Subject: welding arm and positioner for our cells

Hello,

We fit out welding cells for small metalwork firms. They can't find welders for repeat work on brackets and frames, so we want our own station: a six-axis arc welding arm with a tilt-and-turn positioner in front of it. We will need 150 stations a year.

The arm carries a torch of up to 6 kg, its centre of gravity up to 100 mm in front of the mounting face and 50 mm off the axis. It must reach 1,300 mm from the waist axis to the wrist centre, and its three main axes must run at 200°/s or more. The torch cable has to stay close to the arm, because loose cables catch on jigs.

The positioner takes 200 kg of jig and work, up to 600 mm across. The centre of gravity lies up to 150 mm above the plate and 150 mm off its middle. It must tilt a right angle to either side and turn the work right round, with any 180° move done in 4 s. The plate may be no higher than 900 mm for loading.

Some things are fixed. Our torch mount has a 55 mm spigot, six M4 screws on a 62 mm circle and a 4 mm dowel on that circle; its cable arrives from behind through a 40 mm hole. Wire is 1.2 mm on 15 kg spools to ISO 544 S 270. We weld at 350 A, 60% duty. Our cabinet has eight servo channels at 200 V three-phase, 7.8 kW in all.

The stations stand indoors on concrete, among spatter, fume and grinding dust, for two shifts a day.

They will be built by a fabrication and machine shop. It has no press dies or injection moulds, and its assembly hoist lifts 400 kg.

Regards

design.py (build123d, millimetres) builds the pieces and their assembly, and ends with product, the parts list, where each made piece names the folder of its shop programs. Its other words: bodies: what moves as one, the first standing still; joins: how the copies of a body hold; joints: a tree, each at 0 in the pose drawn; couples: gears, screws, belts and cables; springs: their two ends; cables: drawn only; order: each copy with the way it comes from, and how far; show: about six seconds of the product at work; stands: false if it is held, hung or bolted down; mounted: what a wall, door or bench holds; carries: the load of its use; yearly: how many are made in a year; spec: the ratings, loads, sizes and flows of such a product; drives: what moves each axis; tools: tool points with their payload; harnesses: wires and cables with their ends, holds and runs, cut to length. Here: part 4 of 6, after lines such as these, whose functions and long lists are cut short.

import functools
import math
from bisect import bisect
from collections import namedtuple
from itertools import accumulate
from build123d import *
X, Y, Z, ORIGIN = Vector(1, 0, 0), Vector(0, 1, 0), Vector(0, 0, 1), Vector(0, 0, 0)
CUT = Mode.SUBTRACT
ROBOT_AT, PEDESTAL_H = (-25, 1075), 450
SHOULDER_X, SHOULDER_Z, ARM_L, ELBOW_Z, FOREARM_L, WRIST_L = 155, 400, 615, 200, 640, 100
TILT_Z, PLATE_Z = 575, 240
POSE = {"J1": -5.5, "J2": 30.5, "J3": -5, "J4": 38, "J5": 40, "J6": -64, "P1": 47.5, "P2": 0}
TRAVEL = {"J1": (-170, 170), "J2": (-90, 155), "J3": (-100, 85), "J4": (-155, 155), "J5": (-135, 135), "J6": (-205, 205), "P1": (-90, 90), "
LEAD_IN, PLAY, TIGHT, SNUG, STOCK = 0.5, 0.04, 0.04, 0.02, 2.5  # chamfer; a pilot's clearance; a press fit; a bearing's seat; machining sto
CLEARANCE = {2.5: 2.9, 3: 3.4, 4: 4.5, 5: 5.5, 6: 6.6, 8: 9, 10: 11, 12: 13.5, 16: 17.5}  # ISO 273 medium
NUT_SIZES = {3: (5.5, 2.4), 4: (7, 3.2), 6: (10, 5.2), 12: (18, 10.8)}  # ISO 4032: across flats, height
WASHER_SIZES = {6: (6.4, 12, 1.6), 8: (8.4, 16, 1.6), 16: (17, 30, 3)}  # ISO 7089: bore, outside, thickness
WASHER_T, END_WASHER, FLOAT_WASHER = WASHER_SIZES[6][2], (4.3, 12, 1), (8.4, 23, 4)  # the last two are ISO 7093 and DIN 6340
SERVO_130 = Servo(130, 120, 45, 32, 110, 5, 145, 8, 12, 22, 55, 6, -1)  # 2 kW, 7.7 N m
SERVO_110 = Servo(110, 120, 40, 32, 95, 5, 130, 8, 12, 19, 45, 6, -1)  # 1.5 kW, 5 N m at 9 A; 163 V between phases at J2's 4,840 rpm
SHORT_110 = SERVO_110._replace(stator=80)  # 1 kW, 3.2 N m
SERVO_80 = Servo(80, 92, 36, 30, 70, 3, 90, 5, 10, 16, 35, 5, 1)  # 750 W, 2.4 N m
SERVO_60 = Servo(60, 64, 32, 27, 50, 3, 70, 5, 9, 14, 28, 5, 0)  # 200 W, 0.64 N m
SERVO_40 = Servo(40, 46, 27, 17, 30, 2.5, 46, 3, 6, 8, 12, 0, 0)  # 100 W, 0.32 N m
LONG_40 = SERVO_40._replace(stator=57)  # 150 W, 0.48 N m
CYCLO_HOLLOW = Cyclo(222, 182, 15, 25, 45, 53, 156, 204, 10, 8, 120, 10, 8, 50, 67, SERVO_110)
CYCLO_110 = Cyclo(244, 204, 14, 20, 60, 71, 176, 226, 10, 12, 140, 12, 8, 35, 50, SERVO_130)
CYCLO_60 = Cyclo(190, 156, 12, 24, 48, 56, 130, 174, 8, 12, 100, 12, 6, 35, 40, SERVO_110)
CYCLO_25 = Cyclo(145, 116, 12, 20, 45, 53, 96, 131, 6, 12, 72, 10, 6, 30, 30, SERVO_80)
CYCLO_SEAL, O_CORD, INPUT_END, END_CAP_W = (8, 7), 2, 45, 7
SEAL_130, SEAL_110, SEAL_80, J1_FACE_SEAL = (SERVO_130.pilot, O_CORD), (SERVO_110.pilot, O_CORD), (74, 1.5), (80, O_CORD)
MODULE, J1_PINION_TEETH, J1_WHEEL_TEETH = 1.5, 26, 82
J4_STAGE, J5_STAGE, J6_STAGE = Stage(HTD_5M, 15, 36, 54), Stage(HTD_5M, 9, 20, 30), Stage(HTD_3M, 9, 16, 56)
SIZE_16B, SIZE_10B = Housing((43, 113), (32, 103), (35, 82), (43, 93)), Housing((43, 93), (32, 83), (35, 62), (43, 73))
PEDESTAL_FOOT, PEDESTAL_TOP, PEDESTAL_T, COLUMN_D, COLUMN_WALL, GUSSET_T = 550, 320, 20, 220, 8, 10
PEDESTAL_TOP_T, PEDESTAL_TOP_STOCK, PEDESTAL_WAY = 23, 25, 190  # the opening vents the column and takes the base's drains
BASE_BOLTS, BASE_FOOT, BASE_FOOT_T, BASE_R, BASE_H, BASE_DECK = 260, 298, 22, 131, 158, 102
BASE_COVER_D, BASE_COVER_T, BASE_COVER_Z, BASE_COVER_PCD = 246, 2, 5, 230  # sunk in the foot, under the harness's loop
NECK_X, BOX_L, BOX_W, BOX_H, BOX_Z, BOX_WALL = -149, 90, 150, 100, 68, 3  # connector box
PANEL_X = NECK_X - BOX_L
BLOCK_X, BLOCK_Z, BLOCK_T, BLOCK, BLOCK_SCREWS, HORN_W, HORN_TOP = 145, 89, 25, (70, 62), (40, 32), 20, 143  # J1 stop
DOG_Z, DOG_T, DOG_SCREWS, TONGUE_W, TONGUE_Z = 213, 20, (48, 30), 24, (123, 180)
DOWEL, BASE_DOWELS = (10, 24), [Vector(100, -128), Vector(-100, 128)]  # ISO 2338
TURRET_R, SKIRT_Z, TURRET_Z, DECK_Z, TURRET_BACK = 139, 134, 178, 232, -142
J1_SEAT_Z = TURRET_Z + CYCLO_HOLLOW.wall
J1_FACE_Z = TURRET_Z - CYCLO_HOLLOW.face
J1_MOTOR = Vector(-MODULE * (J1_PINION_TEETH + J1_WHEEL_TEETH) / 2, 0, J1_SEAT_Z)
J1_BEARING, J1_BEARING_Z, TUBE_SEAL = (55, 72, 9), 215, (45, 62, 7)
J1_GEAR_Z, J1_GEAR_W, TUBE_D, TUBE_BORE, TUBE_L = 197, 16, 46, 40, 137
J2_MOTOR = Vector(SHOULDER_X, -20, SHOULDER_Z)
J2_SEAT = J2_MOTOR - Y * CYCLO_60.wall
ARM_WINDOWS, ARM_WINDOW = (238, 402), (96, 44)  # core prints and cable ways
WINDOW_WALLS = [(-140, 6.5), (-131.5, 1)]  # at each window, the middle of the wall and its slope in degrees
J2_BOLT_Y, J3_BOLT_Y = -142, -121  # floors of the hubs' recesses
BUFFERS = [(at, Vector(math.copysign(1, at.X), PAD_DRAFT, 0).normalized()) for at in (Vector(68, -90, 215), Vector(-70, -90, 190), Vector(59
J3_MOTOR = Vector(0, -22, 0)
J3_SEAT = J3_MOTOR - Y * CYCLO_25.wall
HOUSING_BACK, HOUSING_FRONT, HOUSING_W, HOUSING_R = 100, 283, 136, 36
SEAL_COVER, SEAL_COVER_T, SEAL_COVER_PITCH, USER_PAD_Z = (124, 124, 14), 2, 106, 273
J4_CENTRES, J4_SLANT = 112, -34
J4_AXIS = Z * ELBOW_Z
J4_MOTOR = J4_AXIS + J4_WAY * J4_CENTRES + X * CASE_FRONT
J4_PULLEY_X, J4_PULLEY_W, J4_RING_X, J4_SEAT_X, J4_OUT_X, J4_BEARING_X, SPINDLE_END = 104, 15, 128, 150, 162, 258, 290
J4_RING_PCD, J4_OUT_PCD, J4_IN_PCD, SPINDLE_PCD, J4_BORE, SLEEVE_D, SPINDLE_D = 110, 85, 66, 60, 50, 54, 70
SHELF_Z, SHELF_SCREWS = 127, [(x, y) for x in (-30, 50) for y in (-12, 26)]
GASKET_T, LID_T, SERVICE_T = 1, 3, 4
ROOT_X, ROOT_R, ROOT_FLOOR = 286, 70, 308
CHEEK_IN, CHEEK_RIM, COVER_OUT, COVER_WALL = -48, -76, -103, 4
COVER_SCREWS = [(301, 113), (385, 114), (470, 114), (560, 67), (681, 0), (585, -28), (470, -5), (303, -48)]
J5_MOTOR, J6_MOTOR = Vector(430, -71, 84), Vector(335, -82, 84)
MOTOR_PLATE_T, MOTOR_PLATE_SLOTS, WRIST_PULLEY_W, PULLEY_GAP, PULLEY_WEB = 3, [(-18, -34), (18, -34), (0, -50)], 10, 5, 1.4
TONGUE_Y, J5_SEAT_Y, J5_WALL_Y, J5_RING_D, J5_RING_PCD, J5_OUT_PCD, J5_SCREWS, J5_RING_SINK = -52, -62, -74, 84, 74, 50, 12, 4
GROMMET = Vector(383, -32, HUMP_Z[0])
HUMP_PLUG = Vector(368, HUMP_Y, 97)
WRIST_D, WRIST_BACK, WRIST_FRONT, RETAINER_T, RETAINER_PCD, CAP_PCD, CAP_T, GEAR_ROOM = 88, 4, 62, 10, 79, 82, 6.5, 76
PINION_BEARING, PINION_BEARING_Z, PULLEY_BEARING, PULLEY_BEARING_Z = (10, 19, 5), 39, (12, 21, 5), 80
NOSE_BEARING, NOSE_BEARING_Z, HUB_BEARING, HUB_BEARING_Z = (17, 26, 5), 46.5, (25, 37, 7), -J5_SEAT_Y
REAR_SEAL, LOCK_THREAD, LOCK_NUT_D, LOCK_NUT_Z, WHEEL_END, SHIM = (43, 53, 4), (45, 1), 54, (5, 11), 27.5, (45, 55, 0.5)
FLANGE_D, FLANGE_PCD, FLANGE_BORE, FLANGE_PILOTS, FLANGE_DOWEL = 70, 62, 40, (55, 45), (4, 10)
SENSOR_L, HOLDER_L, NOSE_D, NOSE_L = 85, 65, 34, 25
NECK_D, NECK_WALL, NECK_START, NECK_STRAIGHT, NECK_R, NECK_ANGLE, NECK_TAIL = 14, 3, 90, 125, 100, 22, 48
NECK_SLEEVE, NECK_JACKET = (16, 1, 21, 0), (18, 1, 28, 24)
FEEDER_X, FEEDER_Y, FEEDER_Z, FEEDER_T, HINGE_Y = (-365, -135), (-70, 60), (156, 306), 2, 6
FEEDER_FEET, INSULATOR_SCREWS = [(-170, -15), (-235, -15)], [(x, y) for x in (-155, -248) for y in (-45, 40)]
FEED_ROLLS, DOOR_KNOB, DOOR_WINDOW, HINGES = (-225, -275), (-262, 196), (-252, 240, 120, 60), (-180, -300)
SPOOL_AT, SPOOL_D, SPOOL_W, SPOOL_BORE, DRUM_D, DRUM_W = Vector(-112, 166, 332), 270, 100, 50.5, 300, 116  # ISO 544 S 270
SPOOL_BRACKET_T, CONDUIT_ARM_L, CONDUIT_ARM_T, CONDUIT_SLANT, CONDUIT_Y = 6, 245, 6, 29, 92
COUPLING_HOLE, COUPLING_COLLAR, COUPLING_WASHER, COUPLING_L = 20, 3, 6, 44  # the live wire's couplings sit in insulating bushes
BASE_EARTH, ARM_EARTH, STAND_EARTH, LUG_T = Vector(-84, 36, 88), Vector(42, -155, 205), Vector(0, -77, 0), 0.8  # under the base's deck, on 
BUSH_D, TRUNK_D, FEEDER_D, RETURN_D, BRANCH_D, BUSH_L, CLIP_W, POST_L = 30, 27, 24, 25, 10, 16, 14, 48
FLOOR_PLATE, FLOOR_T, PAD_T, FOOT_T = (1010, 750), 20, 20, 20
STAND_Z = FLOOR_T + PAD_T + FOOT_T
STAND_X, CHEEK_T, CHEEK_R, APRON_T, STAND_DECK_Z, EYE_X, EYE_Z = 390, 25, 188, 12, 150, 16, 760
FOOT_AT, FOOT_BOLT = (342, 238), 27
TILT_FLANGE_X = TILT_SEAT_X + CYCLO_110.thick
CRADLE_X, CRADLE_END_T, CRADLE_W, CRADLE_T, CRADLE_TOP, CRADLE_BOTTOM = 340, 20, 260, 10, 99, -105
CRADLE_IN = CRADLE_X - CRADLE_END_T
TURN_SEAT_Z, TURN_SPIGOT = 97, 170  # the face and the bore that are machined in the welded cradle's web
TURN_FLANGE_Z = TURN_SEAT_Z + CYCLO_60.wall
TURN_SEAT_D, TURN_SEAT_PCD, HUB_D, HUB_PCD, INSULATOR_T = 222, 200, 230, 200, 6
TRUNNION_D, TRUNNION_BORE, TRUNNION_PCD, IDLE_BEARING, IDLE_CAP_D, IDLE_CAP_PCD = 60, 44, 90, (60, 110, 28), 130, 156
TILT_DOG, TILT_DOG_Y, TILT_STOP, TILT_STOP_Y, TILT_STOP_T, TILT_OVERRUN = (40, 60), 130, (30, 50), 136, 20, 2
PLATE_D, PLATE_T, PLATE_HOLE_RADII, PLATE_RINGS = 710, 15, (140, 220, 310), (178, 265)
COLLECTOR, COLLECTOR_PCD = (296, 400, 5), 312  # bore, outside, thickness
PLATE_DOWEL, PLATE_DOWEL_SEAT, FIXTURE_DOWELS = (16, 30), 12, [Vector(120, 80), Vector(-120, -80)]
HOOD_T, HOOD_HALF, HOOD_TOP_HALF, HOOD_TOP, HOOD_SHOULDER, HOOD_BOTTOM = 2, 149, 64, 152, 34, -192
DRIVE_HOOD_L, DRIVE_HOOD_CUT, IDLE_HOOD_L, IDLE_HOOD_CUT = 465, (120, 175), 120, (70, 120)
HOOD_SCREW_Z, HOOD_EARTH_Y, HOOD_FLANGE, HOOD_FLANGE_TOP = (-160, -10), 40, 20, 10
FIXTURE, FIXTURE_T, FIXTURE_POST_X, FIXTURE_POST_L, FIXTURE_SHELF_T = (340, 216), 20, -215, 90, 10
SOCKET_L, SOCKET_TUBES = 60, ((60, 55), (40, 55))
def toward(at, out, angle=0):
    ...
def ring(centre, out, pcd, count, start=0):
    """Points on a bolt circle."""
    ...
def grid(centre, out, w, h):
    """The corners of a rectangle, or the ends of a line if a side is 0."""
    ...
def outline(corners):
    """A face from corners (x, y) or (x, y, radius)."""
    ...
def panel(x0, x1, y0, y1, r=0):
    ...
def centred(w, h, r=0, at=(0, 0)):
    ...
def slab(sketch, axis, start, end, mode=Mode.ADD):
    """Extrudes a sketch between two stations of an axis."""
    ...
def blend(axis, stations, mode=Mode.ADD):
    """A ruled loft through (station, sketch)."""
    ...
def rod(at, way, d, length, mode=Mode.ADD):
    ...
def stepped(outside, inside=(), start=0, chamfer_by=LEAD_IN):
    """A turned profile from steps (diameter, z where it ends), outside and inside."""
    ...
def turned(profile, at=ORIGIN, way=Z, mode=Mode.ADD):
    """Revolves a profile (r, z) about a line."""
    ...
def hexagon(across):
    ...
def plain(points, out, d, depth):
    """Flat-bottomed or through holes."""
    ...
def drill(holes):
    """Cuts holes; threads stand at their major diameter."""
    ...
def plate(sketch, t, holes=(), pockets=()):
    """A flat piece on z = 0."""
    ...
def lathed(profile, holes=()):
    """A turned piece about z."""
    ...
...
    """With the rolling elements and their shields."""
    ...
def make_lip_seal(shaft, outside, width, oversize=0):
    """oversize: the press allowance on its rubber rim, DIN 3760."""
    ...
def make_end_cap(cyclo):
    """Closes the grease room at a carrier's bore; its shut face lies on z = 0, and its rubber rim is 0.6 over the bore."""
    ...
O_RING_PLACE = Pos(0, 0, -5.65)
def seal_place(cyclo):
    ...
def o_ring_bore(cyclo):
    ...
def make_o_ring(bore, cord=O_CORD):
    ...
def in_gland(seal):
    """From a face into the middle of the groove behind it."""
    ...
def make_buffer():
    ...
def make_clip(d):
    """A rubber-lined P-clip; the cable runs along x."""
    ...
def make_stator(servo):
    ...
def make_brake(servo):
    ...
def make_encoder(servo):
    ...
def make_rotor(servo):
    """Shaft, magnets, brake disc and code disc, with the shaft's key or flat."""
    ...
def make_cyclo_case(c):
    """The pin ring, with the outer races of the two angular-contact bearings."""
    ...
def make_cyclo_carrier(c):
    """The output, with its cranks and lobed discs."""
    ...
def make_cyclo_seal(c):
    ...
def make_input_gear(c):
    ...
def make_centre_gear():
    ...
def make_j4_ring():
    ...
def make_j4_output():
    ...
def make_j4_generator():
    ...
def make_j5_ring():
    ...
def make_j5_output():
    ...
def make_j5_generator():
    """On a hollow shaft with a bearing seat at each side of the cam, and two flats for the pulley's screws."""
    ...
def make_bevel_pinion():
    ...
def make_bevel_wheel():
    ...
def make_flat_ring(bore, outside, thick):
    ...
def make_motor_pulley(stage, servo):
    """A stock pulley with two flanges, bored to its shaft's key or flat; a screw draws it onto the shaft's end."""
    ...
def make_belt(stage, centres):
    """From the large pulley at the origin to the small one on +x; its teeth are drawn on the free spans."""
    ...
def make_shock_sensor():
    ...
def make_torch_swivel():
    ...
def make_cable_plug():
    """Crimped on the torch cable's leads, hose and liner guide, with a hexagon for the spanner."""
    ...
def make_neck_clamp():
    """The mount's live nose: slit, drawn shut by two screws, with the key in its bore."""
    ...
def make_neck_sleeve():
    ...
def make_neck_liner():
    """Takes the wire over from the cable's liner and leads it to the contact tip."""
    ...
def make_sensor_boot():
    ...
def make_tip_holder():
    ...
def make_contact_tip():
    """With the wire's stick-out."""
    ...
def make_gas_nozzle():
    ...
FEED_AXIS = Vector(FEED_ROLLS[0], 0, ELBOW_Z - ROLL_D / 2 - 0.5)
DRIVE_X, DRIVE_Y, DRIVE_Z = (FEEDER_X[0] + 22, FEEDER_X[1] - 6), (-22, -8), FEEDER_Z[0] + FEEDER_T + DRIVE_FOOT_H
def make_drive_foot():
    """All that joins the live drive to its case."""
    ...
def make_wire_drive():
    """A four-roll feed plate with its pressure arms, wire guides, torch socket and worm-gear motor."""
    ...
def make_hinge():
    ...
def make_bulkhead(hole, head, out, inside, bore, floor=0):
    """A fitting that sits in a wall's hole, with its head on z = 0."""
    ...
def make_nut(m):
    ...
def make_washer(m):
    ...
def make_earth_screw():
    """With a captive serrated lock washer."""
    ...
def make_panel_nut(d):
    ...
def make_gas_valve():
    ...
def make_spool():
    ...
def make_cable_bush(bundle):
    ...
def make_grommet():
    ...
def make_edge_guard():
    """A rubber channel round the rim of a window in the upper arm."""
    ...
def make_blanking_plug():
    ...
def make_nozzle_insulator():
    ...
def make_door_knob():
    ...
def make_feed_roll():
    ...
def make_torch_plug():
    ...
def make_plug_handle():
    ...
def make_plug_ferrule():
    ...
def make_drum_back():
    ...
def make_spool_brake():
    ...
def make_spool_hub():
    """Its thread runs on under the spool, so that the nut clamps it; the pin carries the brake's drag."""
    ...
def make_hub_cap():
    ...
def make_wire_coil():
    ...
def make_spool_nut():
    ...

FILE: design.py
def make_spool_drum():
    """Its rim snaps over the back; the wire leaves through a window."""
    r = DRUM_D / 2
    with BuildPart() as part:
        turned([(r - 2, 0), (r - 2.6, -0.2), (r - 2.6, -0.8), (r - 1.6, -3), (r + 3, -3), (r + 3, 4), (r, 4), (r - 3, DRUM_W, 8), (50, DRUM_W, 4), (44, DRUM_W + 8, 4),
                (0, DRUM_W + 8), (0, DRUM_W + 6), (43, DRUM_W + 6, 2), (49, DRUM_W - 2, 6), (r - 5, DRUM_W - 2, 6), (r - 2, 4)])
        slab(panel(-85, -10, 32, 100, 8), X, 100, r + 1, CUT)
    return part.part


# ================================================================ bought: sockets and the toggle clamp
def make_heavy_socket(housing):
    """A bulkhead housing with its insert, and its locking lever on the +x side."""
    (w, length), insert = housing.hood, [side - 1 for side in housing.cutout]
    with BuildPart() as part:
        slab(centred(*housing.flange, 4), Z, 0, 4)
        slab(centred(w, length, 4), Z, 4, 24)
        slab(centred(*insert, 3), Z, -10, 0)
        slab(panel(-6, w / 2 + 9, -length / 2 - 3, length / 2 + 3, 3), Z, 14, 22)
        slab(centred(*insert, 2), Z, 12, 24, CUT)
        drill(plain(grid(Z * 4, Z, *housing.screws), Z, CLEARANCE[4], 4) + plain(grid(Z * 24, Z, *housing.screws), Z, 8.5, 20))
    return part.part


HEAVY_PLUG_L = 112

def make_heavy_plug(housing):
    w, length = housing.hood
    with BuildPart() as part:
        slab(centred(*(side - 1 for side in housing.cutout), 2), Z, 13, 24)
        blend(Z, [(24, centred(w, length, 5)), (76, centred(w - 2, length - 4, 6)), (84, centred(w - 8, length - 18, 6))])
        slab(hexagon(27), Z, 84, 90)
        turned([(0, 90), (12, 90), (12, HEAVY_PLUG_L, 5), (0, HEAVY_PLUG_L)])
    return part.part


WELDING_PLUG_L = 54


def make_welding_plug():
    return lathed([(0, -4), (6, -4), (6.5, -3), (6.5, 14), (15, 14, 2), (14, 40), (9.5, WELDING_PLUG_L), (0, WELDING_PLUG_L)])


CLAMP_BAR_Z = FIXTURE_SHELF_T + SOCKET_L + 14


def make_toggle_clamp():
    """A hold-down clamp, shut past its dead centre."""
    foot, bar = FIXTURE_SHELF_T, CLAMP_BAR_Z
    with BuildPart() as part:
        slab(centred(40, 50, 4, (CLAMP_X, 0)), Z, foot, foot + 3)
        for y in (-9, 6):
            slab(outline([(CLAMP_X - 20, foot + 3), (CLAMP_X + 20, foot + 3), (CLAMP_X + 34, bar + 8, 8), (CLAMP_X - 10, bar + 8, 8)]), Y, y, y + 3)
        for y in (-6, 3):
            slab(panel(CLAMP_X + 10, -116, bar - 7, bar + 7, 5), Y, y, y + 3)
        slab(panel(-320, CLAMP_X + 6, bar - 6, bar + 6, 3), Y, -6, 6)
        for x in (CLAMP_X - 2, CLAMP_X + 22, CLAMP_X + 62):
            rod((x, -12, bar), Y, 9, 24)
        turned(stepped([(22, 6), (8, 21), (15, 27), (8, 38)]), (-130, 0, foot + SOCKET_L))
        drill(plain([p + Z * 3 for p in CLAMP_SCREWS], Z, CLEARANCE[5], 3))
    return part.part


def make_clamp_grip():
    with BuildPart() as part:
        turned([(0, 0), (11, 0, 2), (16, 34, 30), (15, 56, 12), (0, 56)], (-292, 0, CLAMP_BAR_Z), -X)
        slab(panel(-320, -290, CLAMP_BAR_Z - 6, CLAMP_BAR_Z + 6), Y, -6, 6, CUT)
    return part.part


FLOOR = Location()
PEDESTAL = Pos(*ROBOT_AT) * Rot(0, 0, -90)
BASE = PEDESTAL * Pos(0, 0, PEDESTAL_H)
TURRET = BASE * Rot(0, 0, POSE["J1"])
ARM = TURRET * Pos(SHOULDER_X, 0, SHOULDER_Z) * Rot(0, POSE["J2"], 0)
ELBOW = ARM * Pos(0, 0, ARM_L) * Rot(0, POSE["J3"], 0)
FOREARM = ELBOW * Pos(J4_AXIS) * Rot(POSE["J4"], 0, 0)
WRIST = FOREARM * Pos(FOREARM_L, 0, 0) * Rot(0, POSE["J5"], 0)
FLANGE = WRIST * Rot(POSE["J6"], 0, 0) * toward(ORIGIN, X)
TORCH = FLANGE * Pos(0, 0, WRIST_L)
NOZZLE = TORCH * Pos(0, 0, NECK_START) * NECK_END
STAND = Pos(0, 0, TILT_Z)
CRADLE = STAND * Rot(POSE["P1"], 0, 0)
TABLE = CRADLE * Rot(0, 0, POSE["P2"])
JIG = TABLE * Pos(0, 0, PLATE_Z)
JIG_SHELF = JIG * Pos(0, 0, FIXTURE_T + FIXTURE_POST_L)
SPOOL = TURRET * SPOOL_PLANE.location
PANEL = BASE * toward((PANEL_X - LID_T, 0, BOX_Z), X)
DRIVE_HOOD, IDLE_HOOD = STAND * Pos(STAND_X, 0, 0), STAND * Rot(0, 0, 180) * Pos(STAND_X, 0, 0)
DRIVE_SLANT = DRIVE_HOOD * hood_socket_plane(DRIVE_HOOD_L, DRIVE_HOOD_CUT).location
IDLE_SLANT = IDLE_HOOD * hood_socket_plane(IDLE_HOOD_L, IDLE_HOOD_CUT).location
SOCKETS = [PANEL * toward((x, y, 0), -Z, -math.copysign(90, y)) for _, (x, y) in PANEL_SOCKETS] + [DRIVE_SLANT * Pos(*DRIVE_SOCKET), IDLE_SLANT * Pos(*IDLE_SOCKET)]
HOUSINGS, SOCKET_NAMES = [SIZE_16B, SIZE_10B, SIZE_10B, SIZE_10B], ["Power socket-1", "Heavy socket-1", "Heavy socket-2", "Heavy socket-3"]
HATCH_PLACE = BASE * toward((PANEL_X + HATCH_AT.Z, HATCH_AT.X + LID_T, BOX_Z), -Y)
HOOD_STUDS = [side * toward((length, HOOD_EARTH_Y, 0), X) for side, length in ((DRIVE_HOOD, DRIVE_HOOD_L), (IDLE_HOOD, IDLE_HOOD_L))]

MOTORS = {"J1": TURRET * toward(J1_MOTOR, -Z, 180), "J2": TURRET * toward(J2_MOTOR, -Y),
          "P1": STAND * toward(X * (TILT_FLANGE_X + CYCLO_110.wall), -X, -90), "P2": CRADLE * toward(Z * TURN_SEAT_Z, Z, 180),
          "J3": ELBOW * toward(J3_MOTOR, -Y, 90), "J4": ELBOW * toward(J4_MOTOR, -X, -J4_SLANT),
          "J5": FOREARM * toward(J5_MOTOR, -Y, 90), "J6": FOREARM * toward(J6_MOTOR, -Y, -90)}
LARGE_MOTORS = [MOTORS[axis] for axis in ("J2", "P2")]
REDUCERS = {"J1": TURRET * toward(Z * TURRET_Z, -Z), "J2": MOTORS["J2"] * Pos(0, 0, CYCLO_60.wall), "P2": MOTORS["P2"] * Pos(0, 0, CYCLO_60.wall),
            "P1": MOTORS["P1"] * Pos(0, 0, CYCLO_110.wall), "J3": MOTORS["J3"] * Pos(0, 0, CYCLO_25.wall)}
CARRIERS = {"J1": BASE * toward(Z * TURRET_Z, -Z), "J2": ARM * toward(Y * J2_SEAT.Y, -Y), "P2": TABLE * Pos(0, 0, TURN_FLANGE_Z),
            "P1": CRADLE * toward(X * TILT_FLANGE_X, -X), "J3": ARM * toward(J3_SEAT + Z * ARM_L, -Y)}
ROLL_FIXED, ROLL_OUT = ELBOW * toward(J4_AXIS, X), FOREARM * toward(ORIGIN, X)
BEND_FIXED, BEND_OUT, TWIST_FIXED = FOREARM * toward(wrist_at(0), -Y), WRIST * toward(ORIGIN, -Y), WRIST * toward(ORIGIN, X)
SWIVEL = TWIST_FIXED * Pos(0, 0, WRIST_L)
IDLE_FIXED, IDLE_OUT = STAND * toward(ORIGIN, -X, 180), CRADLE * toward(ORIGIN, -X, 180)
FEET = [Pos(a * FOOT_AT[0], b * FOOT_AT[1], STAND_Z - FOOT_T / 2) * Rot(180 * (b < 0), 180 * (a < 0), 0) * Pos(0, 0, -FOOT_T / 2) for a in (-1, 1) for b in (-1, 1)]
TILT_STOPS = [STAND * Rot(side * (TRAVEL["P1"][1] + TILT_OVERRUN), 0, 0) * toward((STAND_X - CHEEK_T - TILT_STOP_T, TILT_STOP_Y, side * (TILT_DOG[1] + TILT_STOP[1]) / 2), X)
              for side in (-1, 1)]  # each lies flat against the dog's side where it stops it
FOOT_BOLTS = grid(Z * STAND_Z, Z, 2 * (FOOT_AT[0] + FOOT_BOLT), 2 * FOOT_AT[1])
FOOT_JACKS = grid(Z * STAND_Z, Z, 2 * (FOOT_AT[0] - FOOT_BOLT), 2 * FOOT_AT[1])
FRAMES = {"ground": BASE, "turret": TURRET, "upper arm": ARM, "elbow": ELBOW, "forearm": FOREARM, "wrist": WRIST, "flange": FLANGE, "cradle": CRADLE, "table": TABLE}


def clip_place(name):
    link, at, out, way, _ = CLIPS[name]
    return FRAMES[link] * Plane(at, x_dir=way, z_dir=out).location


def belt_place(motor):
    """From the wrist's centre to a motor, in the plane of its pulley."""
    return FOREARM * Plane(wrist_at(motor.Y - PULLEY_GAP - (WRIST_PULLEY_W - J5_STAGE.width) / 2), x_dir=motor - wrist_at(motor.Y), z_dir=-Y).location


def belt_centres(motor):
    return (motor - wrist_at(motor.Y)).length


def feeder_inlet(name):
    return ELBOW * toward((FEEDER_X[0], *FEEDER_INLETS[name][:2]), -X, 180)


WELDING_SOCKETS = [BASE * toward(WELD_SOCKET, -Y), feeder_inlet("current"), IDLE_SLANT * Pos(*RETURN_SOCKET)]
INSIDE_FEEDER = toward(-Z * FEEDER_T, -Z)
CONDUIT_ENDS = [wall * Pos(0, 0, COUPLING_COLLAR) for wall in (SPOOL * toward((CONDUIT_ARM_L, 0, CONDUIT_Y), X), feeder_inlet("wire"))]
COUPLING_BACKS = [end * toward(-Z * (COUPLING_COLLAR + wall), -Z) for end, wall in zip(CONDUIT_ENDS, (CONDUIT_ARM_T, FEEDER_T))]


# ================================================================ screwed joints: body, (kind, thread, length), places
def at_points(frame, points, out):
    return [frame * toward(p, out) for p in points]


def on_circle(frame, z, out, pcd, count, start=0):
    return at_points(frame, ring(Z * z, Z, pcd, count, start), out)


def case_screws(axis, c):
    return on_circle(REDUCERS[axis], c.thick, Z, c.pcd, c.n, 180 / c.n)


def carrier_screws(axis, c, grip):
    return on_circle(CARRIERS[axis], c.face + grip, Z, c.out_pcd, c.out_n)


def motor_screws(axis, servo):
    return on_circle(MOTORS[axis], -servo.flange, -Z, servo.pcd, 4, 45)


# Each joint: its body, (kind, thread, length) and places. Screws and nuts are set with threadlocker and grease plugs with sealant, which are left out
CAP, BUTTON, BOLT, GRUB, NUT, WASHER = "Screw", "Button screw", "Bolt", "Set screw", "Nut", "Washer"
SCREWS = {
    "pedestal jacks": ("ground", (BOLT, 12, 45), at_points(PEDESTAL, [p + Z * 25 for p in PEDESTAL_JACKS], Z)),
    "pedestal jack nuts": ("ground", (NUT, 12, 0), at_points(PEDESTAL, PEDESTAL_JACKS, Z)),
    "base": ("ground", (BOLT, 16, 40), at_points(BASE, grid(Z * (BASE_FOOT_T - 2), Z, BASE_BOLTS, BASE_BOLTS), Z)),
    "base cover": ("ground", (BUTTON, 4, 8), at_points(BASE, [p - Z * BASE_COVER_T for p in BASE_COVER_SCREWS], -Z)),
    "stop block": ("ground", (CAP, 12, 45), at_points(BASE, grid((BLOCK_X + BLOCK_T, 0, BLOCK_Z), X, *BLOCK_SCREWS), X)),
    "box": ("ground", (CAP, 5, 100), at_points(BASE, [p - X * (BOX_L + LID_T) for p in BOX_SCREWS], -X)),
    "board": ("ground", (BUTTON, 3, 6), at_points(HATCH_PLACE, grid(Z * (LID_T + STANDOFF_L + BOARD_T), Z, *BOARD_SCREWS), Z)),
    "hatch": ("ground", (BUTTON, 4, 8), at_points(HATCH_PLACE, grid(ORIGIN, Z, *HATCH_SCREWS), -Z)),
    **{f"socket {k + 1}": ("ground", (BUTTON, 4, 12), at_points(place, grid(Z * 4, Z, *HOUSINGS[k].screws), Z)) for k, place in enumerate(SOCKETS)},
    **{f"socket {k + 1} nuts": ("ground", (NUT, 4, 0), at_points(SOCKETS[k], grid(-Z * wall, Z, *HOUSINGS[k].screws), -Z)) for k, wall in enumerate((LID_T, LID_T, HOOD_T, HOOD_T))},
    "J1 carrier": ("ground", (CAP, 10, 40), carrier_screws("J1", CYCLO_HOLLOW, J1_FACE_Z - BASE_DECK)),
    "J1 case": ("turret", (CAP, 10, 45), case_screws("J1", CYCLO_HOLLOW)),
    "J1 motor": ("turret", (CAP, 8, 25), motor_screws("J1", SERVO_110)),
    "J1 pinion": ("J1 rotor", (GRUB, 6, 6), [TURRET * toward((J1_MOTOR.X, SERVO_110.shaft / 2 + 6, J1_GEAR_Z + 31), Y)]),
    "J1 plugs": ("turret", (GRUB, 8, 8), at_points(TURRET, J1_PLUGS, Z)),
    "J2 case": ("turret", (CAP, 8, 40), case_screws("J2", CYCLO_60)),
    "J2 motor": ("turret", (CAP, 8, 25), motor_screws("J2", SERVO_110)),
    "J2 input": ("J2 rotor", (CAP, 6, 55), [REDUCERS["J2"] * Pos(0, 0, INPUT_END)]),
    "J2 plugs": ("turret", (GRUB, 8, 8), at_points(TURRET, J2_PLUGS, Y)),
    "J2 carrier": ("upper arm", (CAP, 12, 45), carrier_screws("J2", CYCLO_60, J2_FACE_Y - J2_BOLT_Y)),
    "dog": ("turret", (CAP, 12, 45), at_points(TURRET, [p - X * (SPOOL_BRACKET_T + DOG_T) for p in TURRET_BACK_SCREWS], -X)),
    "spool axle": ("turret", (CAP, 6, 25), at_points(SPOOL, grid(-Z * SPOOL_BRACKET_T, Z, 0, 16), -Z)),
    "spool hub": ("turret", (CAP, 10, 25), [SPOOL * Pos(0, 0, 70)]),
    "J3 carrier": ("upper arm", (CAP, 10, 35), carrier_screws("J3", CYCLO_25, J3_FACE_Y - J3_BOLT_Y)),
    "J3 case": ("elbow", (CAP, 6, 35), case_screws("J3", CYCLO_25)),
    "J3 motor": ("elbow", (CAP, 5, 20), motor_screws("J3", SERVO_80)),
    "J3 input": ("J3 rotor", (CAP, 5, 50), [REDUCERS["J3"] * Pos(0, 0, INPUT_END)]),
    "J3 plugs": ("elbow", (GRUB, 6, 6), at_points(ELBOW, J3_PLUGS, Y)),
    "J4 ring": ("elbow", (CAP, 5, 30), on_circle(ROLL_FIXED, J4_RING_X, -Z, J4_RING_PCD, 8, 22.5)),
    "J4 spindle": ("forearm", (CAP, 5, 20), on_circle(ROLL_OUT, J4_OUT_X + 10, Z, J4_OUT_PCD, 8)),
    "J4 pulley": ("J4 input", (CAP, 4, 16), on_circle(ROLL_FIXED, J4_PULLEY_X + 5, -Z, J4_IN_PCD, 6)),
    "J4 motor": ("elbow", (BUTTON, 5, 16), at_points(ELBOW, J4_MOTOR_SCREWS, -X)),
    "J4 motor pulley": ("J4 rotor", (BUTTON, 5, 16), [MOTORS["J4"] * Pos(0, 0, SERVO_60.shaft_l + 4)]),
    "belt cover": ("elbow", (BUTTON, 4, 12), at_points(ELBOW, belt_cover_screws(HOUSING_BACK - GASKET_T - LID_T), -X)),
    "seal cover": ("elbow", (BUTTON, 4, 12), at_points(ELBOW, [p + X * SEAL_COVER_T for p in SEAL_COVER_SCREWS], X)),
    "door catch": ("elbow", (BUTTON, 4, 12), at_points(ELBOW, CATCH_SCREWS, -Z)),
    "service cover": ("elbow", (BUTTON, 4, 12), at_points(ELBOW, [p - Y * SERVICE_T for p in JUNCTION_SCREWS], -Y)),
    "feeder bracket": ("elbow", (CAP, 8, 20), at_points(ELBOW, [(x, y, INSULATOR_Z) for x, y in SHELF_SCREWS], Z)),
    "feeder insulator": ("elbow", (CAP, 6, 16), at_points(ELBOW, [(x, y, SHELF_Z) for x, y in INSULATOR_SCREWS], -Z)),
    "wire drive": ("elbow", (CAP, 6, 20), at_points(ELBOW, [(x, y, INSULATOR_Z + FOOT_SINK - WASHER_T) for x, y in FEEDER_FEET], -Z)),
    "drive washers": ("elbow", (WASHER, 6, 0), at_points(ELBOW, [(x, y, INSULATOR_Z + FOOT_SINK) for x, y in FEEDER_FEET], -Z)),
    "case hinges": ("elbow", (BUTTON, 3, 8), at_points(ELBOW, [p + Z * 3 for p in HINGE_SCREWS[0]], Z)),
    "door hinges": ("elbow", (BUTTON, 3, 8), at_points(ELBOW, [p + Z * 3 for p in HINGE_SCREWS[1]], Z)),
    "case hinge nuts": ("elbow", (NUT, 3, 0), at_points(ELBOW, [p - Z * FEEDER_T for p in HINGE_SCREWS[0]], -Z)),
    "door hinge nuts": ("elbow", (NUT, 3, 0), at_points(ELBOW, [p - Z * FEEDER_T for p in HINGE_SCREWS[1]], -Z)),
    "case clip nut": ("elbow", (NUT, 6, 0), at_points(ELBOW, [CLIPS["case"][1] + Y * FEEDER_T], Y)),
    "clip nut": ("elbow", (NUT, 6, 0), at_points(ELBOW, [CLIPS["elbow"][1] + Y * SERVICE_T], Y)),
    "forearm": ("forearm", (CAP, 5, 30), on_circle(ROLL_OUT, ROOT_FLOOR, Z, SPINDLE_PCD, 8, 22.5)),
    "forearm plugs": ("forearm", (GRUB, 6, 6), at_points(FOREARM, FOREARM_PLUGS, Y)),
    "J5 motor": ("forearm", (BUTTON, 3, 8), on_circle(MOTORS["J5"], MOTOR_PLATE_T, Z, SERVO_40.pcd, 4, 45)),
    "J6 motor": ("forearm", (BUTTON, 3, 8), on_circle(MOTORS["J6"], MOTOR_PLATE_T, Z, SERVO_40.pcd, 4, 45)),
    "J5 plate": ("forearm", (BUTTON, 4, 12), at_points(FOREARM, plate_screws(J5_MOTOR - Y * MOTOR_PLATE_T), -Y)),
    "J6 plate": ("forearm", (BUTTON, 4, 12), at_points(FOREARM, plate_screws(J6_MOTOR - Y * MOTOR_PLATE_T), -Y)),
    **{f"{axis} motor pulley": (f"{axis} rotor", (BUTTON, 3, 8), [MOTORS[axis] * Pos(0, 0, SERVO_40.shaft_l + PULLEY_WEB)]) for axis in ("J5", "J6")},
    "J5 ring": ("forearm", (BUTTON, 4, 20), on_circle(BEND_FIXED, -CHEEK_RIM - J5_RING_SINK, Z, J5_RING_PCD, J5_SCREWS, 15)),
    "J5 output": ("wrist", (CAP, 3, 16), on_circle(BEND_OUT, 55, Z, J5_OUT_PCD, J5_SCREWS, 15)),
    "J5 pulley": ("J5 input", (GRUB, 3, 8), [BEND_FIXED * toward((-HUB_FLAT - 8, 0, J5_PULLEY_Z + J5_GRUB_Z), -X)]),
    "J5 pulley lock": ("J5 input", (GRUB, 3, 8), [BEND_FIXED * toward((0, HUB_FLAT + 8, J5_PULLEY_Z + J5_GRUB_Z), Y)]),
    "J6 pulley": ("J6 input", (BUTTON, 4, 8), [BEND_OUT * Pos(0, 0, J6_PULLEY_Z + J6_SEAT_L + END_WASHER[2])]),
    "forearm cover": ("forearm", (CAP, 4, 16), at_points(FOREARM, [(x, COVER_SCREW_Y, z) for x, z in COVER_SCREWS], -Y)),
    "retainer": ("wrist", (CAP, 3, 12), on_circle(TWIST_FIXED, WRIST_FRONT + RETAINER_T - 3.5, Z, RETAINER_PCD, 6)),
    "gear cap": ("wrist", (CAP, 2.5, 12), at_points(WRIST, [p - X * CAP_T for p in CAP_SCREWS], -X)),
    "pinion hood": ("wrist", (CAP, 2.5, 10), at_points(WRIST, [(p.X, PINION_HOOD_FOOT, p.Z) for p in EAR_SCREWS], Y)),
    "cable guide": ("wrist", (CAP, 2.5, 12), at_points(WRIST, [p - X * GUIDE_ARM_T for p in GUIDE_SCREWS], -X)),
    "wrist plug": ("wrist", (GRUB, 6, 6), at_points(WRIST, [WRIST_PORT], -Z)),
    "torch": ("flange", (CAP, 4, 16), on_circle(TORCH, 8, Z, FLANGE_PCD, 6, 30)),
    "torch neck": ("flange", (CAP, 4, 12), at_points(TORCH, [p + Z * SENSOR_L for p in NECK_SCREWS], -Y)),
    "torch holder": ("flange", (GRUB, 6, 12), [TORCH * toward((0, -NECK_JACKET[0] / 2 - 12, SENSOR_L + HOLDER_SCREW_Z), -Y)]),
    **{f"clip {name}": (CLIPS[name][0], (CAP, 6, length), [clip_place(name) * Pos(0, 0, 3)])
       for name, length in zip(CLIPS, (12, 60, 60, 12, 12, 16, 65, 12, 60, 12))},
    "feet": ("ground", (BOLT, 16, 40), at_points(FLOOR, [p + Z * WASHER_SIZES[16][2] for p in FOOT_BOLTS], Z)),
    "foot washers": ("ground", (WASHER, 16, 0), at_points(FLOOR, FOOT_BOLTS, Z)),
    "foot jack nuts": ("ground", (NUT, 12, 0), at_points(FLOOR, FOOT_JACKS, Z)),
    "foot jacks": ("ground", (BOLT, 12, 60), at_points(FLOOR, [p + Z * 40 for p in FOOT_JACKS], Z)),
    "P1 case": ("ground", (CAP, 10, 70), on_circle(MOTORS["P1"], TILT_NECK, -Z, CYCLO_110.pcd, CYCLO_110.n, 15)),
    "P1 motor": ("ground", (CAP, 8, 25), motor_screws("P1", SERVO_130)),
    "P1 plugs": ("ground", (GRUB, 8, 8), at_points(MOTORS["P1"], P1_PLUGS, -Z)),
    "P2 plugs": ("cradle", (GRUB, 8, 8), at_points(MOTORS["P2"], P2_PLUGS, -Z)),
    "P1 input": ("P1 rotor", (CAP, 6, 55), [REDUCERS["P1"] * Pos(0, 0, INPUT_END)]),
    "P1 carrier": ("cradle", (CAP, 12, 40), carrier_screws("P1", CYCLO_110, TILT_FLANGE_X - CYCLO_110.face - CRADLE_IN)),
    "trunnion": ("cradle", (CAP, 10, 30), on_circle(IDLE_OUT, TRUNNION_X + TRUNNION_FLANGE_T, Z, TRUNNION_PCD, 6)),
    "bearing cap": ("ground", (CAP, 8, 35), on_circle(IDLE_FIXED, STAND_X + IDLE_CAP_T + FLOAT_WASHER[2], Z, IDLE_CAP_PCD, 6)),
    "turn seat": ("cradle", (CAP, 10, 20), on_circle(CRADLE, CRADLE_TOP - CRADLE_T, -Z, TURN_SEAT_PCD, 6)),
    "P2 case": ("cradle", (CAP, 8, 40), case_screws("P2", CYCLO_60)),
    "P2 motor": ("cradle", (CAP, 8, 25), motor_screws("P2", SERVO_110)),
    "P2 input": ("P2 rotor", (CAP, 6, 55), [REDUCERS["P2"] * Pos(0, 0, INPUT_END)]),
    "P2 carrier": ("table", (CAP, 12, 35), carrier_screws("P2", CYCLO_60, HUB_T - 16)),
    "brush holder": ("cradle", (CAP, 6, 20), at_points(CRADLE, [p + Z * (12 + WASHER_T) for p in BRUSH_SCREWS], Z)),
    "brush washers": ("cradle", (WASHER, 6, 0), at_points(CRADLE, [p + Z * 12 for p in BRUSH_SCREWS], Z)),
    "cradle lid": ("cradle", (BUTTON, 5, 12), at_points(CRADLE, grid(Z * (CRADLE_BOTTOM - 2), Z, 2 * CRADLE_X - CRADLE_END_T, 2 * LID_SCREW_Y), -Z)),
    "faceplate": ("table", (BUTTON, 8, 25), on_circle(JIG, WASHER_T - 8.5, Z, HUB_PCD, 8, 22.5)),
    "faceplate washers": ("table", (WASHER, 8, 0), on_circle(JIG, -8.5, Z, HUB_PCD, 8, 22.5)),
    "collector ring": ("table", (BUTTON, 5, 12), on_circle(JIG, -PLATE_T - COLLECTOR[2], -Z, COLLECTOR_PCD, 8, 22.5)),
    **{f"{name} stud": ("ground", (BUTTON, 6, 16), [stud]) for name, stud in zip(("drive", "idle"), HOOD_STUDS)},
    **{f"{name} {nut}": ("ground", (NUT, 6, 0), [stud * toward(-Z * (HOOD_T + under), -Z)])
       for name, stud in zip(("drive", "idle"), HOOD_STUDS) for nut, under in (("stud nut", 0), ("lug nut", NUT_SIZES[6][1] + LUG_T))},
    **{f"hoods {name}": ("ground", (BUTTON, 5, 12), at_points(STAND, [(a * (STAND_X + HOOD_SCREW_X), side * HOOD_HALF, z) for a in (-1, 1) for z in HOOD_SCREW_Z], Y * side))
       for name, side in (("front", -1), ("rear", 1))},
    **{f"facet {name}": ("ground", (BUTTON, 5, 12), [DRIVE_HOOD * p.location]) for name, p in zip(("front", "rear"), FACET_SCREWS)},
    "fixture": ("table", (CAP, 10, 20), at_points(JIG, [p - Z * 11 for p in FIXTURE_SCREWS], Z)),
    "fixture stops": ("table", (CAP, 6, 20), at_points(JIG, [p + Z * FIXTURE_STOP[2] for p in FIXTURE_STOPS], Z)),
    "toggle clamp": ("table", (BUTTON, 5, 12), at_points(JIG_SHELF, [p + Z * 3 for p in CLAMP_SCREWS], Z)),
}


def screws(kind, m, length):
    """Every copy of one size of screw, nut or washer."""
    piece = make_nut(m) if kind == NUT else make_washer(m) if kind == WASHER else make_screw(kind, m, length)
    return [place * piece for _, used, places in SCREWS.values() if used == (kind, m, length) for place in places]


def copies(piece, places):
    return [place * piece for place in places]


if __name__ == "__main__":
    assembly = Compound(children=[
        PEDESTAL * make_pedestal_foot(),  # Pedestal foot-1
        PEDESTAL * Pos(0, 0, PEDESTAL_T) * make_pedestal_column(),  # Pedestal column-1
        *copies(make_pedestal_gusset(), [PEDESTAL * Rot(0, 0, 45 * k) * toward((COLUMN_D / 2, GUSSET_T / 2, PEDESTAL_T), -Y) for k in range(8)]),  # Pedestal gusset
        BASE * Pos(0, 0, -PEDESTAL_TOP_T) * make_pedestal_top(),  # Pedestal top-1
        *copies(make_dowel(*DOWEL), [frame * Pos(p - Z * DOWEL[1] / 2) for frame, points in ((BASE, BASE_DOWELS), (JIG, FIXTURE_DOWELS)) for p in points]),  # Dowel pin
        *copies(make_anchor(), [PEDESTAL * Pos(p.X, p.Y) for p in PEDESTAL_ANCHORS] + [Pos(p.X, p.Y) for p in FLOOR_ANCHORS]),  # Anchor
        BASE * make_base(),  # Base-1
        BASE * Pos(0, 0, BASE_COVER_Z - BASE_COVER_T) * make_base_cover(),  # Base cover-1
        BASE * toward((BLOCK_X, 0, BLOCK_Z), X) * make_stop_block(),  # Stop block-1
        BASE * toward((PANEL_X, 0, BOX_Z), X) * make_connector_box(),  # Connector box-1
        PANEL * make_connector_plate(),  # Connector plate-1
        HATCH_PLACE * make_battery_hatch(),  # Battery hatch-1
        HATCH_PLACE * Pos(0, 0, LID_T + STANDOFF_L) * make_battery_board(),  # Battery board-1
        *copies(make_standoff(), at_points(HATCH_PLACE, grid(Z * LID_T, Z, *BOARD_SCREWS), Z)),  # Standoff
        SOCKETS[0] * make_heavy_socket(SIZE_16B),  # Power socket-1
        SOCKETS[0] * make_heavy_plug(SIZE_16B),  # Power plug-1
        *copies(make_heavy_socket(SIZE_10B), SOCKETS[1:]),  # Heavy socket
        *copies(make_heavy_plug(SIZE_10B), SOCKETS[1:]),  # Heavy plug
        PANEL * toward((*PANEL_GAS, 0), -Z) * make_bulkhead(12, 16, 16, 14, 4),  # Gas inlet-1
        *copies(make_bulkhead(25, 34, 14, 12, 13, 7), WELDING_SOCKETS),  # Welding socket
        *copies(make_welding_plug(), WELDING_SOCKETS),  # Welding plug
        *copies(make_panel_nut(12), [PANEL * Pos(*PANEL_GAS, LID_T), feeder_inlet("gas")]),  # Panel nut M12
        *copies(make_panel_nut(16), [feeder_inlet("control") * INSIDE_FEEDER, *(back * Pos(0, 0, COUPLING_WASHER) for back in COUPLING_BACKS[::-1])]),  # Panel nut M16
        *copies(make_panel_nut(25), [place * toward(-Z * wall, -Z) for place, wall in zip(WELDING_SOCKETS, (BOX_WALL, FEEDER_T, HOOD_T))]),  # Panel nut M25

        *copies(make_stator(SERVO_110), LARGE_MOTORS),  # Stator 110
        *copies(make_brake(SERVO_110), LARGE_MOTORS),  # Brake 110
        *copies(make_encoder(SERVO_110), LARGE_MOTORS),  # Encoder 110
        *copies(make_rotor(SERVO_110), LARGE_MOTORS),  # Rotor 110
        MOTORS["J1"] * make_stator(SHORT_110),  # J1 stator-1
        MOTORS["J1"] * make_brake(SHORT_110),  # J1 brake-1
        MOTORS["J1"] * make_encoder(SHORT_110),  # J1 encoder-1
        MOTORS["J1"] * Rot(0, 0, 180) * make_rotor(SHORT_110),  # J1 rotor-1
        MOTORS["J3"] * make_stator(SERVO_80),  # J3 stator-1
        MOTORS["J3"] * make_brake(SERVO_80),  # J3 brake-1
        MOTORS["J3"] * make_encoder(SERVO_80),  # J3 encoder-1
        MOTORS["J3"] * make_rotor(SERVO_80),  # J3 rotor-1
        MOTORS["J4"] * make_stator(SERVO_60),  # J4 stator-1
        MOTORS["J4"] * make_brake(SERVO_60),  # J4 brake-1
        MOTORS["J4"] * make_encoder(SERVO_60),  # J4 encoder-1
        MOTORS["J4"] * make_rotor(SERVO_60),  # J4 rotor-1
        MOTORS["J5"] * make_stator(SERVO_40),  # J5 stator-1
        MOTORS["J5"] * make_brake(SERVO_40),  # J5 brake-1
        MOTORS["J5"] * make_encoder(SERVO_40),  # J5 encoder-1
        MOTORS["J5"] * make_rotor(SERVO_40),  # J5 rotor-1

        MOTORS["J6"] * make_stator(LONG_40),  # J6 stator-1
        MOTORS["J6"] * make_brake(LONG_40),  # J6 brake-1
        MOTORS["J6"] * make_encoder(LONG_40),  # J6 encoder-1
        MOTORS["J6"] * make_rotor(LONG_40),  # J6 rotor-1
        MOTORS["P1"] * make_stator(SERVO_130),  # P1 stator-1
        MOTORS["P1"] * make_brake(SERVO_130),  # P1 brake-1
        MOTORS["P1"] * make_encoder(SERVO_130),  # P1 encoder-1
        MOTORS["P1"] * make_rotor(SERVO_130),  # P1 rotor-1
        *copies(make_o_ring(*SEAL_110), [MOTORS[axis] * in_gland(SEAL_110) for axis in ("J1", "J2", "P2")]),  # Motor O-ring
        MOTORS["J3"] * in_gland(SEAL_80) * make_o_ring(*SEAL_80),  # J3 motor O-ring-1
        MOTORS["P1"] * in_gland(SEAL_130) * make_o_ring(*SEAL_130),  # P1 motor O-ring-1

        TURRET * make_turret(),  # Turret-1
        REDUCERS["J1"] * make_cyclo_case(CYCLO_HOLLOW),  # J1 reducer case-1
        CARRIERS["J1"] * make_cyclo_carrier(CYCLO_HOLLOW),  # J1 carrier-1
        REDUCERS["J1"] * seal_place(CYCLO_HOLLOW) * make_cyclo_seal(CYCLO_HOLLOW),  # J1 lip seal-1
        BASE * toward(Z * J1_FACE_Z, -Z) * make_lip_seal(*TUBE_SEAL),  # Tube seal-1
        BASE * toward(Z * J1_FACE_Z, -Z) * in_gland(J1_FACE_SEAL) * make_o_ring(*J1_FACE_SEAL),  # Carrier O-ring-1
        *copies(make_earth_screw(), [BASE * toward(BASE_EARTH - Z * LUG_T, -Z), MOTORS["P1"] * toward(STAND_EARTH - Z * LUG_T, -Z),
                                     BASE * toward(PEDESTAL_EARTH - Z * PEDESTAL_TOP_T, X), ARM * toward(ARM_EARTH - Y * LUG_T, -Y)]),  # Earth screw
        REDUCERS["J1"] * O_RING_PLACE * make_o_ring(o_ring_bore(CYCLO_HOLLOW)),  # J1 O-ring-1
        TURRET * Pos(0, 0, J1_GEAR_Z) * Rot(0, 0, 180 / J1_WHEEL_TEETH) * make_centre_gear(),  # J1 input gear-1
        TURRET * Pos(0, 0, J1_BEARING_Z) * make_inner_ring(*J1_BEARING),  # Bearing 6811 inner-1
        TURRET * Pos(0, 0, J1_BEARING_Z) * make_outer_ring(*J1_BEARING),  # Bearing 6811 outer-1
        TURRET * Pos(J1_MOTOR.X, 0, J1_GEAR_Z) * make_j1_pinion(),  # J1 pinion-1
        TURRET * Pos(0, 0, J1_SEAT_Z - TUBE_L) * make_cable_tube(),  # Cable tube-1
        TURRET * Pos(0, 0, J1_SEAT_Z - TUBE_L) * make_tube_mouth(),  # Tube mouth-1
        TURRET * Pos(0, 0, J1_SEAT_Z - 18) * make_cable_bush(BUSH_D),  # Cable bush-1
        TURRET * toward((TURRET_BACK - SPOOL_BRACKET_T - DOG_T, 0, DOG_Z), X) * make_stop_dog(),  # Stop dog-1
        *copies(make_clip_post(), [FRAMES[link] * toward(at, out) for link, at, out in POSTS.values()]),  # Clip post
        *copies(make_clip(TRUNK_D), [clip_place(name) for name in CLIPS if CLIPS[name][4] == TRUNK_D]),  # Trunk clip
        clip_place("base") * make_clip(BUSH_D),  # Base clip-1
        clip_place("cradle") * make_clip(RETURN_D),  # Return clip-1
        clip_place("case") * make_clip(FEEDER_D),  # Feeder clip-1
        *copies(make_clip(BRANCH_D), [clip_place(name) for name in CLIPS if CLIPS[name][4] == BRANCH_D]),  # Branch clip
        *copies(make_cyclo_case(CYCLO_60), [REDUCERS["J2"], REDUCERS["P2"]]),  # Size 60 reducer case
        *copies(make_cyclo_carrier(CYCLO_60), [CARRIERS["J2"], CARRIERS["P2"]]),  # Size 60 carrier
        *copies(make_cyclo_seal(CYCLO_60), [REDUCERS[axis] * seal_place(CYCLO_60) for axis in ("J2", "P2")]),  # Size 60 lip seal
        *copies(make_o_ring(o_ring_bore(CYCLO_60)), [REDUCERS[axis] * O_RING_PLACE for axis in ("J2", "P2")]),  # Size 60 O-ring
        *copies(make_input_gear(CYCLO_60), [REDUCERS["J2"], REDUCERS["P2"]]),  # Size 60 input gear

        ARM * make_upper_arm(),  # Upper arm-1
        *copies(make_buffer(), [ARM * toward(at, out) for at, out in BUFFERS]),  # Buffer
        *copies(make_edge_guard(), [ARM * Pos(0, y, z) * Rot(90 - slope, 0, 0) for z, (y, slope) in zip(ARM_WINDOWS, WINDOW_WALLS)]),  # Edge guard
        REDUCERS["J3"] * make_cyclo_case(CYCLO_25),  # J3 reducer case-1
        CARRIERS["J3"] * make_cyclo_carrier(CYCLO_25),  # J3 carrier-1
        REDUCERS["J3"] * seal_place(CYCLO_25) * make_cyclo_seal(CYCLO_25),  # J3 lip seal-1
        REDUCERS["J3"] * O_RING_PLACE * make_o_ring(o_ring_bore(CYCLO_25)),  # J3 O-ring-1
        REDUCERS["J3"] * make_input_gear(CYCLO_25),  # J3 input gear-1
        CARRIERS["J3"] * toward(Z * CYCLO_25.face, -Z) * make_end_cap(CYCLO_25),  # J3 end cap-1

        ELBOW * make_elbow_housing(),  # Elbow housing-1
        ROLL_FIXED * make_j4_ring(),  # J4 circular spline-1
        ROLL_OUT * make_j4_output(),  # J4 flexspline-1
        ROLL_FIXED * make_j4_generator(),  # J4 wave generator-1
        ROLL_OUT * Pos(0, 0, J4_OUT_X) * make_j4_spindle(),  # J4 spindle-1
        ROLL_OUT * Pos(0, 0, J4_OUT_X + 22 - SLEEVE_L) * make_j4_sleeve(),  # J4 sleeve-1
        ROLL_OUT * Pos(0, 0, J4_BEARING_X) * make_inner_ring(SPINDLE_D, 90, 10),  # Bearing 6814 inner-1
        ROLL_FIXED * Pos(0, 0, J4_BEARING_X) * make_outer_ring(SPINDLE_D, 90, 10),  # Bearing 6814 outer-1
        ROLL_FIXED * Pos(0, 0, HOUSING_FRONT - 11) * make_lip_seal(SPINDLE_D, 90, 10),  # J4 lip seal-1
        ROLL_FIXED * Pos(0, 0, HOUSING_FRONT) * make_seal_cover(),  # Seal cover-1
        ROLL_FIXED * Pos(0, 0, J4_PULLEY_X) * make_j4_pulley(),  # J4 pulley-1
        MOTORS["J4"] * Pos(0, 0, SERVO_60.shaft_l + 2 - J4_PULLEY_W) * make_motor_pulley(J4_STAGE, SERVO_60),  # J4 motor pulley-1
        ROLL_FIXED * Pos(0, 0, J4_PULLEY_X + 0.1) * Rot(0, 0, J4_SLANT) * make_belt(J4_STAGE, J4_CENTRES),  # J4 belt-1
        ELBOW * toward(X * (HOUSING_BACK - GASKET_T), X) * make_belt_gasket(),  # Belt gasket-1
        ELBOW * toward(X * (HOUSING_BACK - GASKET_T - LID_T), X) * make_belt_cover(),  # Belt cover-1
        ELBOW * make_service_cover(),  # Service cover-1

        FOREARM * make_forearm(),  # Forearm-1
        FOREARM * toward(Y * CHEEK_RIM, -Y) * make_forearm_gasket(),  # Forearm gasket-1
        FOREARM * make_forearm_cover(),  # Forearm cover-1
        FOREARM * toward(GROMMET, -Z) * make_grommet(),  # Grommet-1
        FOREARM * toward(HUMP_PLUG, Y) * make_blanking_plug(),  # Blanking plug-1
        *copies(make_motor_plate(), at_points(FOREARM, [J5_MOTOR, J6_MOTOR], -Y)),  # Motor plate
        MOTORS["J5"] * Pos(0, 0, PULLEY_GAP) * make_motor_pulley(J5_STAGE, SERVO_40),  # J5 motor pulley-1
        MOTORS["J6"] * Pos(0, 0, PULLEY_GAP) * make_motor_pulley(J6_STAGE, SERVO_40),  # J6 motor pulley-1
        belt_place(J5_MOTOR) * make_belt(J5_STAGE, belt_centres(J5_MOTOR)),  # J5 belt-1
        belt_place(J6_MOTOR) * make_belt(J6_STAGE, belt_centres(J6_MOTOR)),  # J6 belt-1
        BEND_FIXED * Pos(0, 0, J5_PULLEY_Z) * make_j5_pulley(),  # J5 pulley-1
        BEND_OUT * Pos(0, 0, J6_PULLEY_Z) * make_j6_pulley(),  # J6 pulley-1
        BEND_OUT * Pos(J6_KEYSEAT + J6_KEY[0] / 2, 0, J6_SHAFT_END - J6_KEY[1]) * plate(centred(J6_KEY[0], J6_KEY[0] - SNUG), J6_KEY[1]),  # J6 key-1
        BEND_OUT * Pos(0, 0, J6_PULLEY_Z + J6_SEAT_L) * make_flat_ring(*END_WASHER),  # End washer-1
        BEND_FIXED * make_j5_ring(),  # J5 circular spline-1
        BEND_OUT * make_j5_output(),  # J5 flexspline-1
        BEND_FIXED * make_j5_generator(),  # J5 wave generator-1

        WRIST * make_wrist_body(),  # Wrist body-1
        WRIST * make_gear_cap(),  # Gear cap-1
        TWIST_FIXED * make_cable_guide(),  # Cable guide-1
        BEND_OUT * make_j6_shaft(),  # J6 shaft-1
        BEND_OUT * make_pilot_sleeve(),  # Pilot sleeve-1
        BEND_OUT * Pos(0, 0, PINION_BEARING_Z) * make_inner_ring(*PINION_BEARING),  # Bearing 6800 inner-1
        BEND_OUT * Pos(0, 0, PINION_BEARING_Z) * make_outer_ring(*PINION_BEARING),  # Bearing 6800 outer-1
        BEND_OUT * Pos(0, 0, PULLEY_BEARING_Z) * make_inner_ring(*PULLEY_BEARING),  # Bearing 6801 inner-1
        BEND_OUT * Pos(0, 0, PULLEY_BEARING_Z) * make_outer_ring(*PULLEY_BEARING),  # Bearing 6801 outer-1
        BEND_OUT * Pos(0, 0, NOSE_BEARING_Z) * make_inner_ring(*NOSE_BEARING),  # Bearing 6803 inner-1
        BEND_OUT * Pos(0, 0, NOSE_BEARING_Z) * make_outer_ring(*NOSE_BEARING),  # Bearing 6803 outer-1
        BEND_OUT * Pos(0, 0, HUB_BEARING_Z) * make_inner_ring(*HUB_BEARING),  # Bearing 6805 inner-1
        BEND_OUT * Pos(0, 0, HUB_BEARING_Z) * make_outer_ring(*HUB_BEARING),  # Bearing 6805 outer-1
        BEND_OUT * make_bevel_pinion(),  # Bevel pinion-1
        FLANGE * make_bevel_wheel(),  # Bevel wheel-1
        FLANGE * Pos(0, 0, WHEEL_END) * make_flat_ring(SHIM[0] + 0.1, *SHIM[1:]),  # Wheel shim-1
        FLANGE * make_lock_nut(),  # Lock nut-1
        TWIST_FIXED * toward(Z * WRIST_BACK, -Z) * make_lip_seal(*REAR_SEAL, oversize=0.2),  # Rear lip seal-1
        FLANGE * Pos(0, 0, 28) * make_inner_ring(50, 65, 7),  # Bearing 6810 inner-1
        TWIST_FIXED * Pos(0, 0, 28) * make_outer_ring(50, 65, 7),  # Bearing 6810 outer-1
        FLANGE * Pos(0, 0, 35) * make_bearing_spacer(),  # Bearing spacer-1
        FLANGE * Pos(0, 0, WRIST_FRONT - 8) * make_inner_ring(50, 66, 8),  # Roller bearing inner-1
        TWIST_FIXED * Pos(0, 0, WRIST_FRONT - 8) * make_outer_ring(50, 66, 8),  # Roller bearing outer-1
        TWIST_FIXED * Pos(0, 0, WRIST_FRONT) * make_bearing_retainer(),  # Bearing retainer-1
        TWIST_FIXED * Pos(0, 0, WRIST_FRONT + 3) * make_lip_seal(55, 68, 7),  # J6 lip seal-1
        FLANGE * make_tool_flange(),  # Tool flange-1
        TORCH * Pos(FLANGE_PCD / 2, 0, -FLANGE_DOWEL[1] / 2) * make_dowel(*FLANGE_DOWEL),  # Flange dowel-1

        TORCH * make_shock_sensor(),  # Shock sensor-1
        SWIVEL * make_torch_swivel(),  # Torch swivel-1
        SWIVEL * make_cable_plug(),  # Cable plug-1
        TORCH * make_sensor_boot(),  # Sensor boot-1
        TORCH * Pos(0, 0, SENSOR_L) * make_torch_holder(),  # Torch holder-1
        TORCH * Pos(0, 0, NECK_START) * make_torch_neck(),  # Torch neck-1
        TORCH * Pos(0, 0, SENSOR_L) * make_neck_clamp(),  # Neck clamp-1
        TORCH * Pos(0, 0, NECK_START) * make_neck_sleeve(),  # Neck sleeve-1
        TORCH * Pos(0, 0, NECK_START) * make_neck_jacket(),  # Neck jacket-1
        TORCH * Pos(0, 0, NECK_START) * make_neck_liner(),  # Neck liner-1
        NOZZLE * make_tip_holder(),  # Tip holder-1
        NOZZLE * make_contact_tip(),  # Contact tip-1
        NOZZLE * make_nozzle_insulator(),  # Nozzle insulator-1
        NOZZLE * make_gas_nozzle(),  # Gas nozzle-1

        ELBOW * make_feeder_bracket(),  # Feeder bracket-1
        ELBOW * make_feeder_insulator(),  # Feeder insulator-1
        ELBOW * make_feeder_case(),  # Feeder case-1
        ELBOW * make_feeder_door(),  # Feeder door-1
        ELBOW * toward((DOOR_WINDOW[0], FEEDER_Y[1] - FEEDER_T, DOOR_WINDOW[1]), -Y) * make_feeder_window(),  # Feeder window-1
        *copies(make_hinge(), [ELBOW * Pos(x, HINGE_Y, FEEDER_Z[1]) for x in HINGES]),  # Door hinge
        ELBOW * toward((DOOR_KNOB[0], FEEDER_Y[1], DOOR_KNOB[1]), Y) * make_door_knob(),  # Door knob-1
        ELBOW * make_wire_drive(),  # Wire drive-1
        ELBOW * make_drive_foot(),  # Drive foot-1
        ELBOW * make_door_catch(),  # Door catch-1
        ELBOW * toward(FEED_AXIS, Y) * make_feed_roll(),  # Feed roll-1
        ELBOW * toward(j4_at(DRIVE_X[1]), X) * make_torch_plug(),  # Torch plug-1
        ELBOW * toward(j4_at(DRIVE_X[1]), X) * make_plug_handle(),  # Plug handle-1
        ELBOW * toward(j4_at(DRIVE_X[1]), X) * make_plug_ferrule(),  # Plug ferrule-1
        feeder_inlet("gas") * Pos(0, 0, -FEEDER_T) * make_gas_valve(),  # Gas valve-1
        feeder_inlet("control") * make_bulkhead(16, 20, 14, 10, 8, 12),  # Feeder socket-1
        *copies(make_bulkhead(16, 18, COUPLING_L, 20, 3), CONDUIT_ENDS),  # Conduit coupling
        *copies(make_coupling_bush(), CONDUIT_ENDS),  # Coupling bush
        *copies(make_coupling_washer(), COUPLING_BACKS),  # Coupling washer

        TURRET * make_spool_bracket(),  # Spool bracket-1
        SPOOL * make_conduit_arm(),  # Conduit arm-1
        SPOOL * Pos(0, 0, CONDUIT_ARM_T) * make_spool_axle(),  # Spool axle-1
        SPOOL * make_drum_back(),  # Drum back-1
        SPOOL * make_spool_brake(),  # Spool brake-1
        SPOOL * make_spool_hub(),  # Spool hub-1
        SPOOL * make_hub_cap(),  # Hub cap-1
        SPOOL * Pos(0, 0, 17) * make_spool(),  # Spool-1
        SPOOL * Pos(0, 0, 17) * make_wire_coil(),  # Wire coil-1
        SPOOL * make_spool_nut(),  # Spool nut-1
        SPOOL * Pos(0, 0, 10) * make_spool_drum(),  # Spool drum-1

        FLOOR * make_floor_plate(),  # Floor plate-1
        *copies(make_floor_pad(), [Pos(0, 0, -PAD_T) * foot for foot in FEET]),  # Floor pad
        *copies(make_stand_foot(), FEET),  # Stand foot
        *copies(make_foot_gusset(), [Rot(0, 0, turn) * toward((a * FOOT_AT[0] - GUSSET_T / 2, CHEEK_R + APRON_T, STAND_Z), X) for turn in (0, 180) for a in (-1, 1)]),  # Foot gusset
        STAND * toward(X * (STAND_X - CHEEK_T), X) * make_drive_cheek(),  # Drive cheek-1
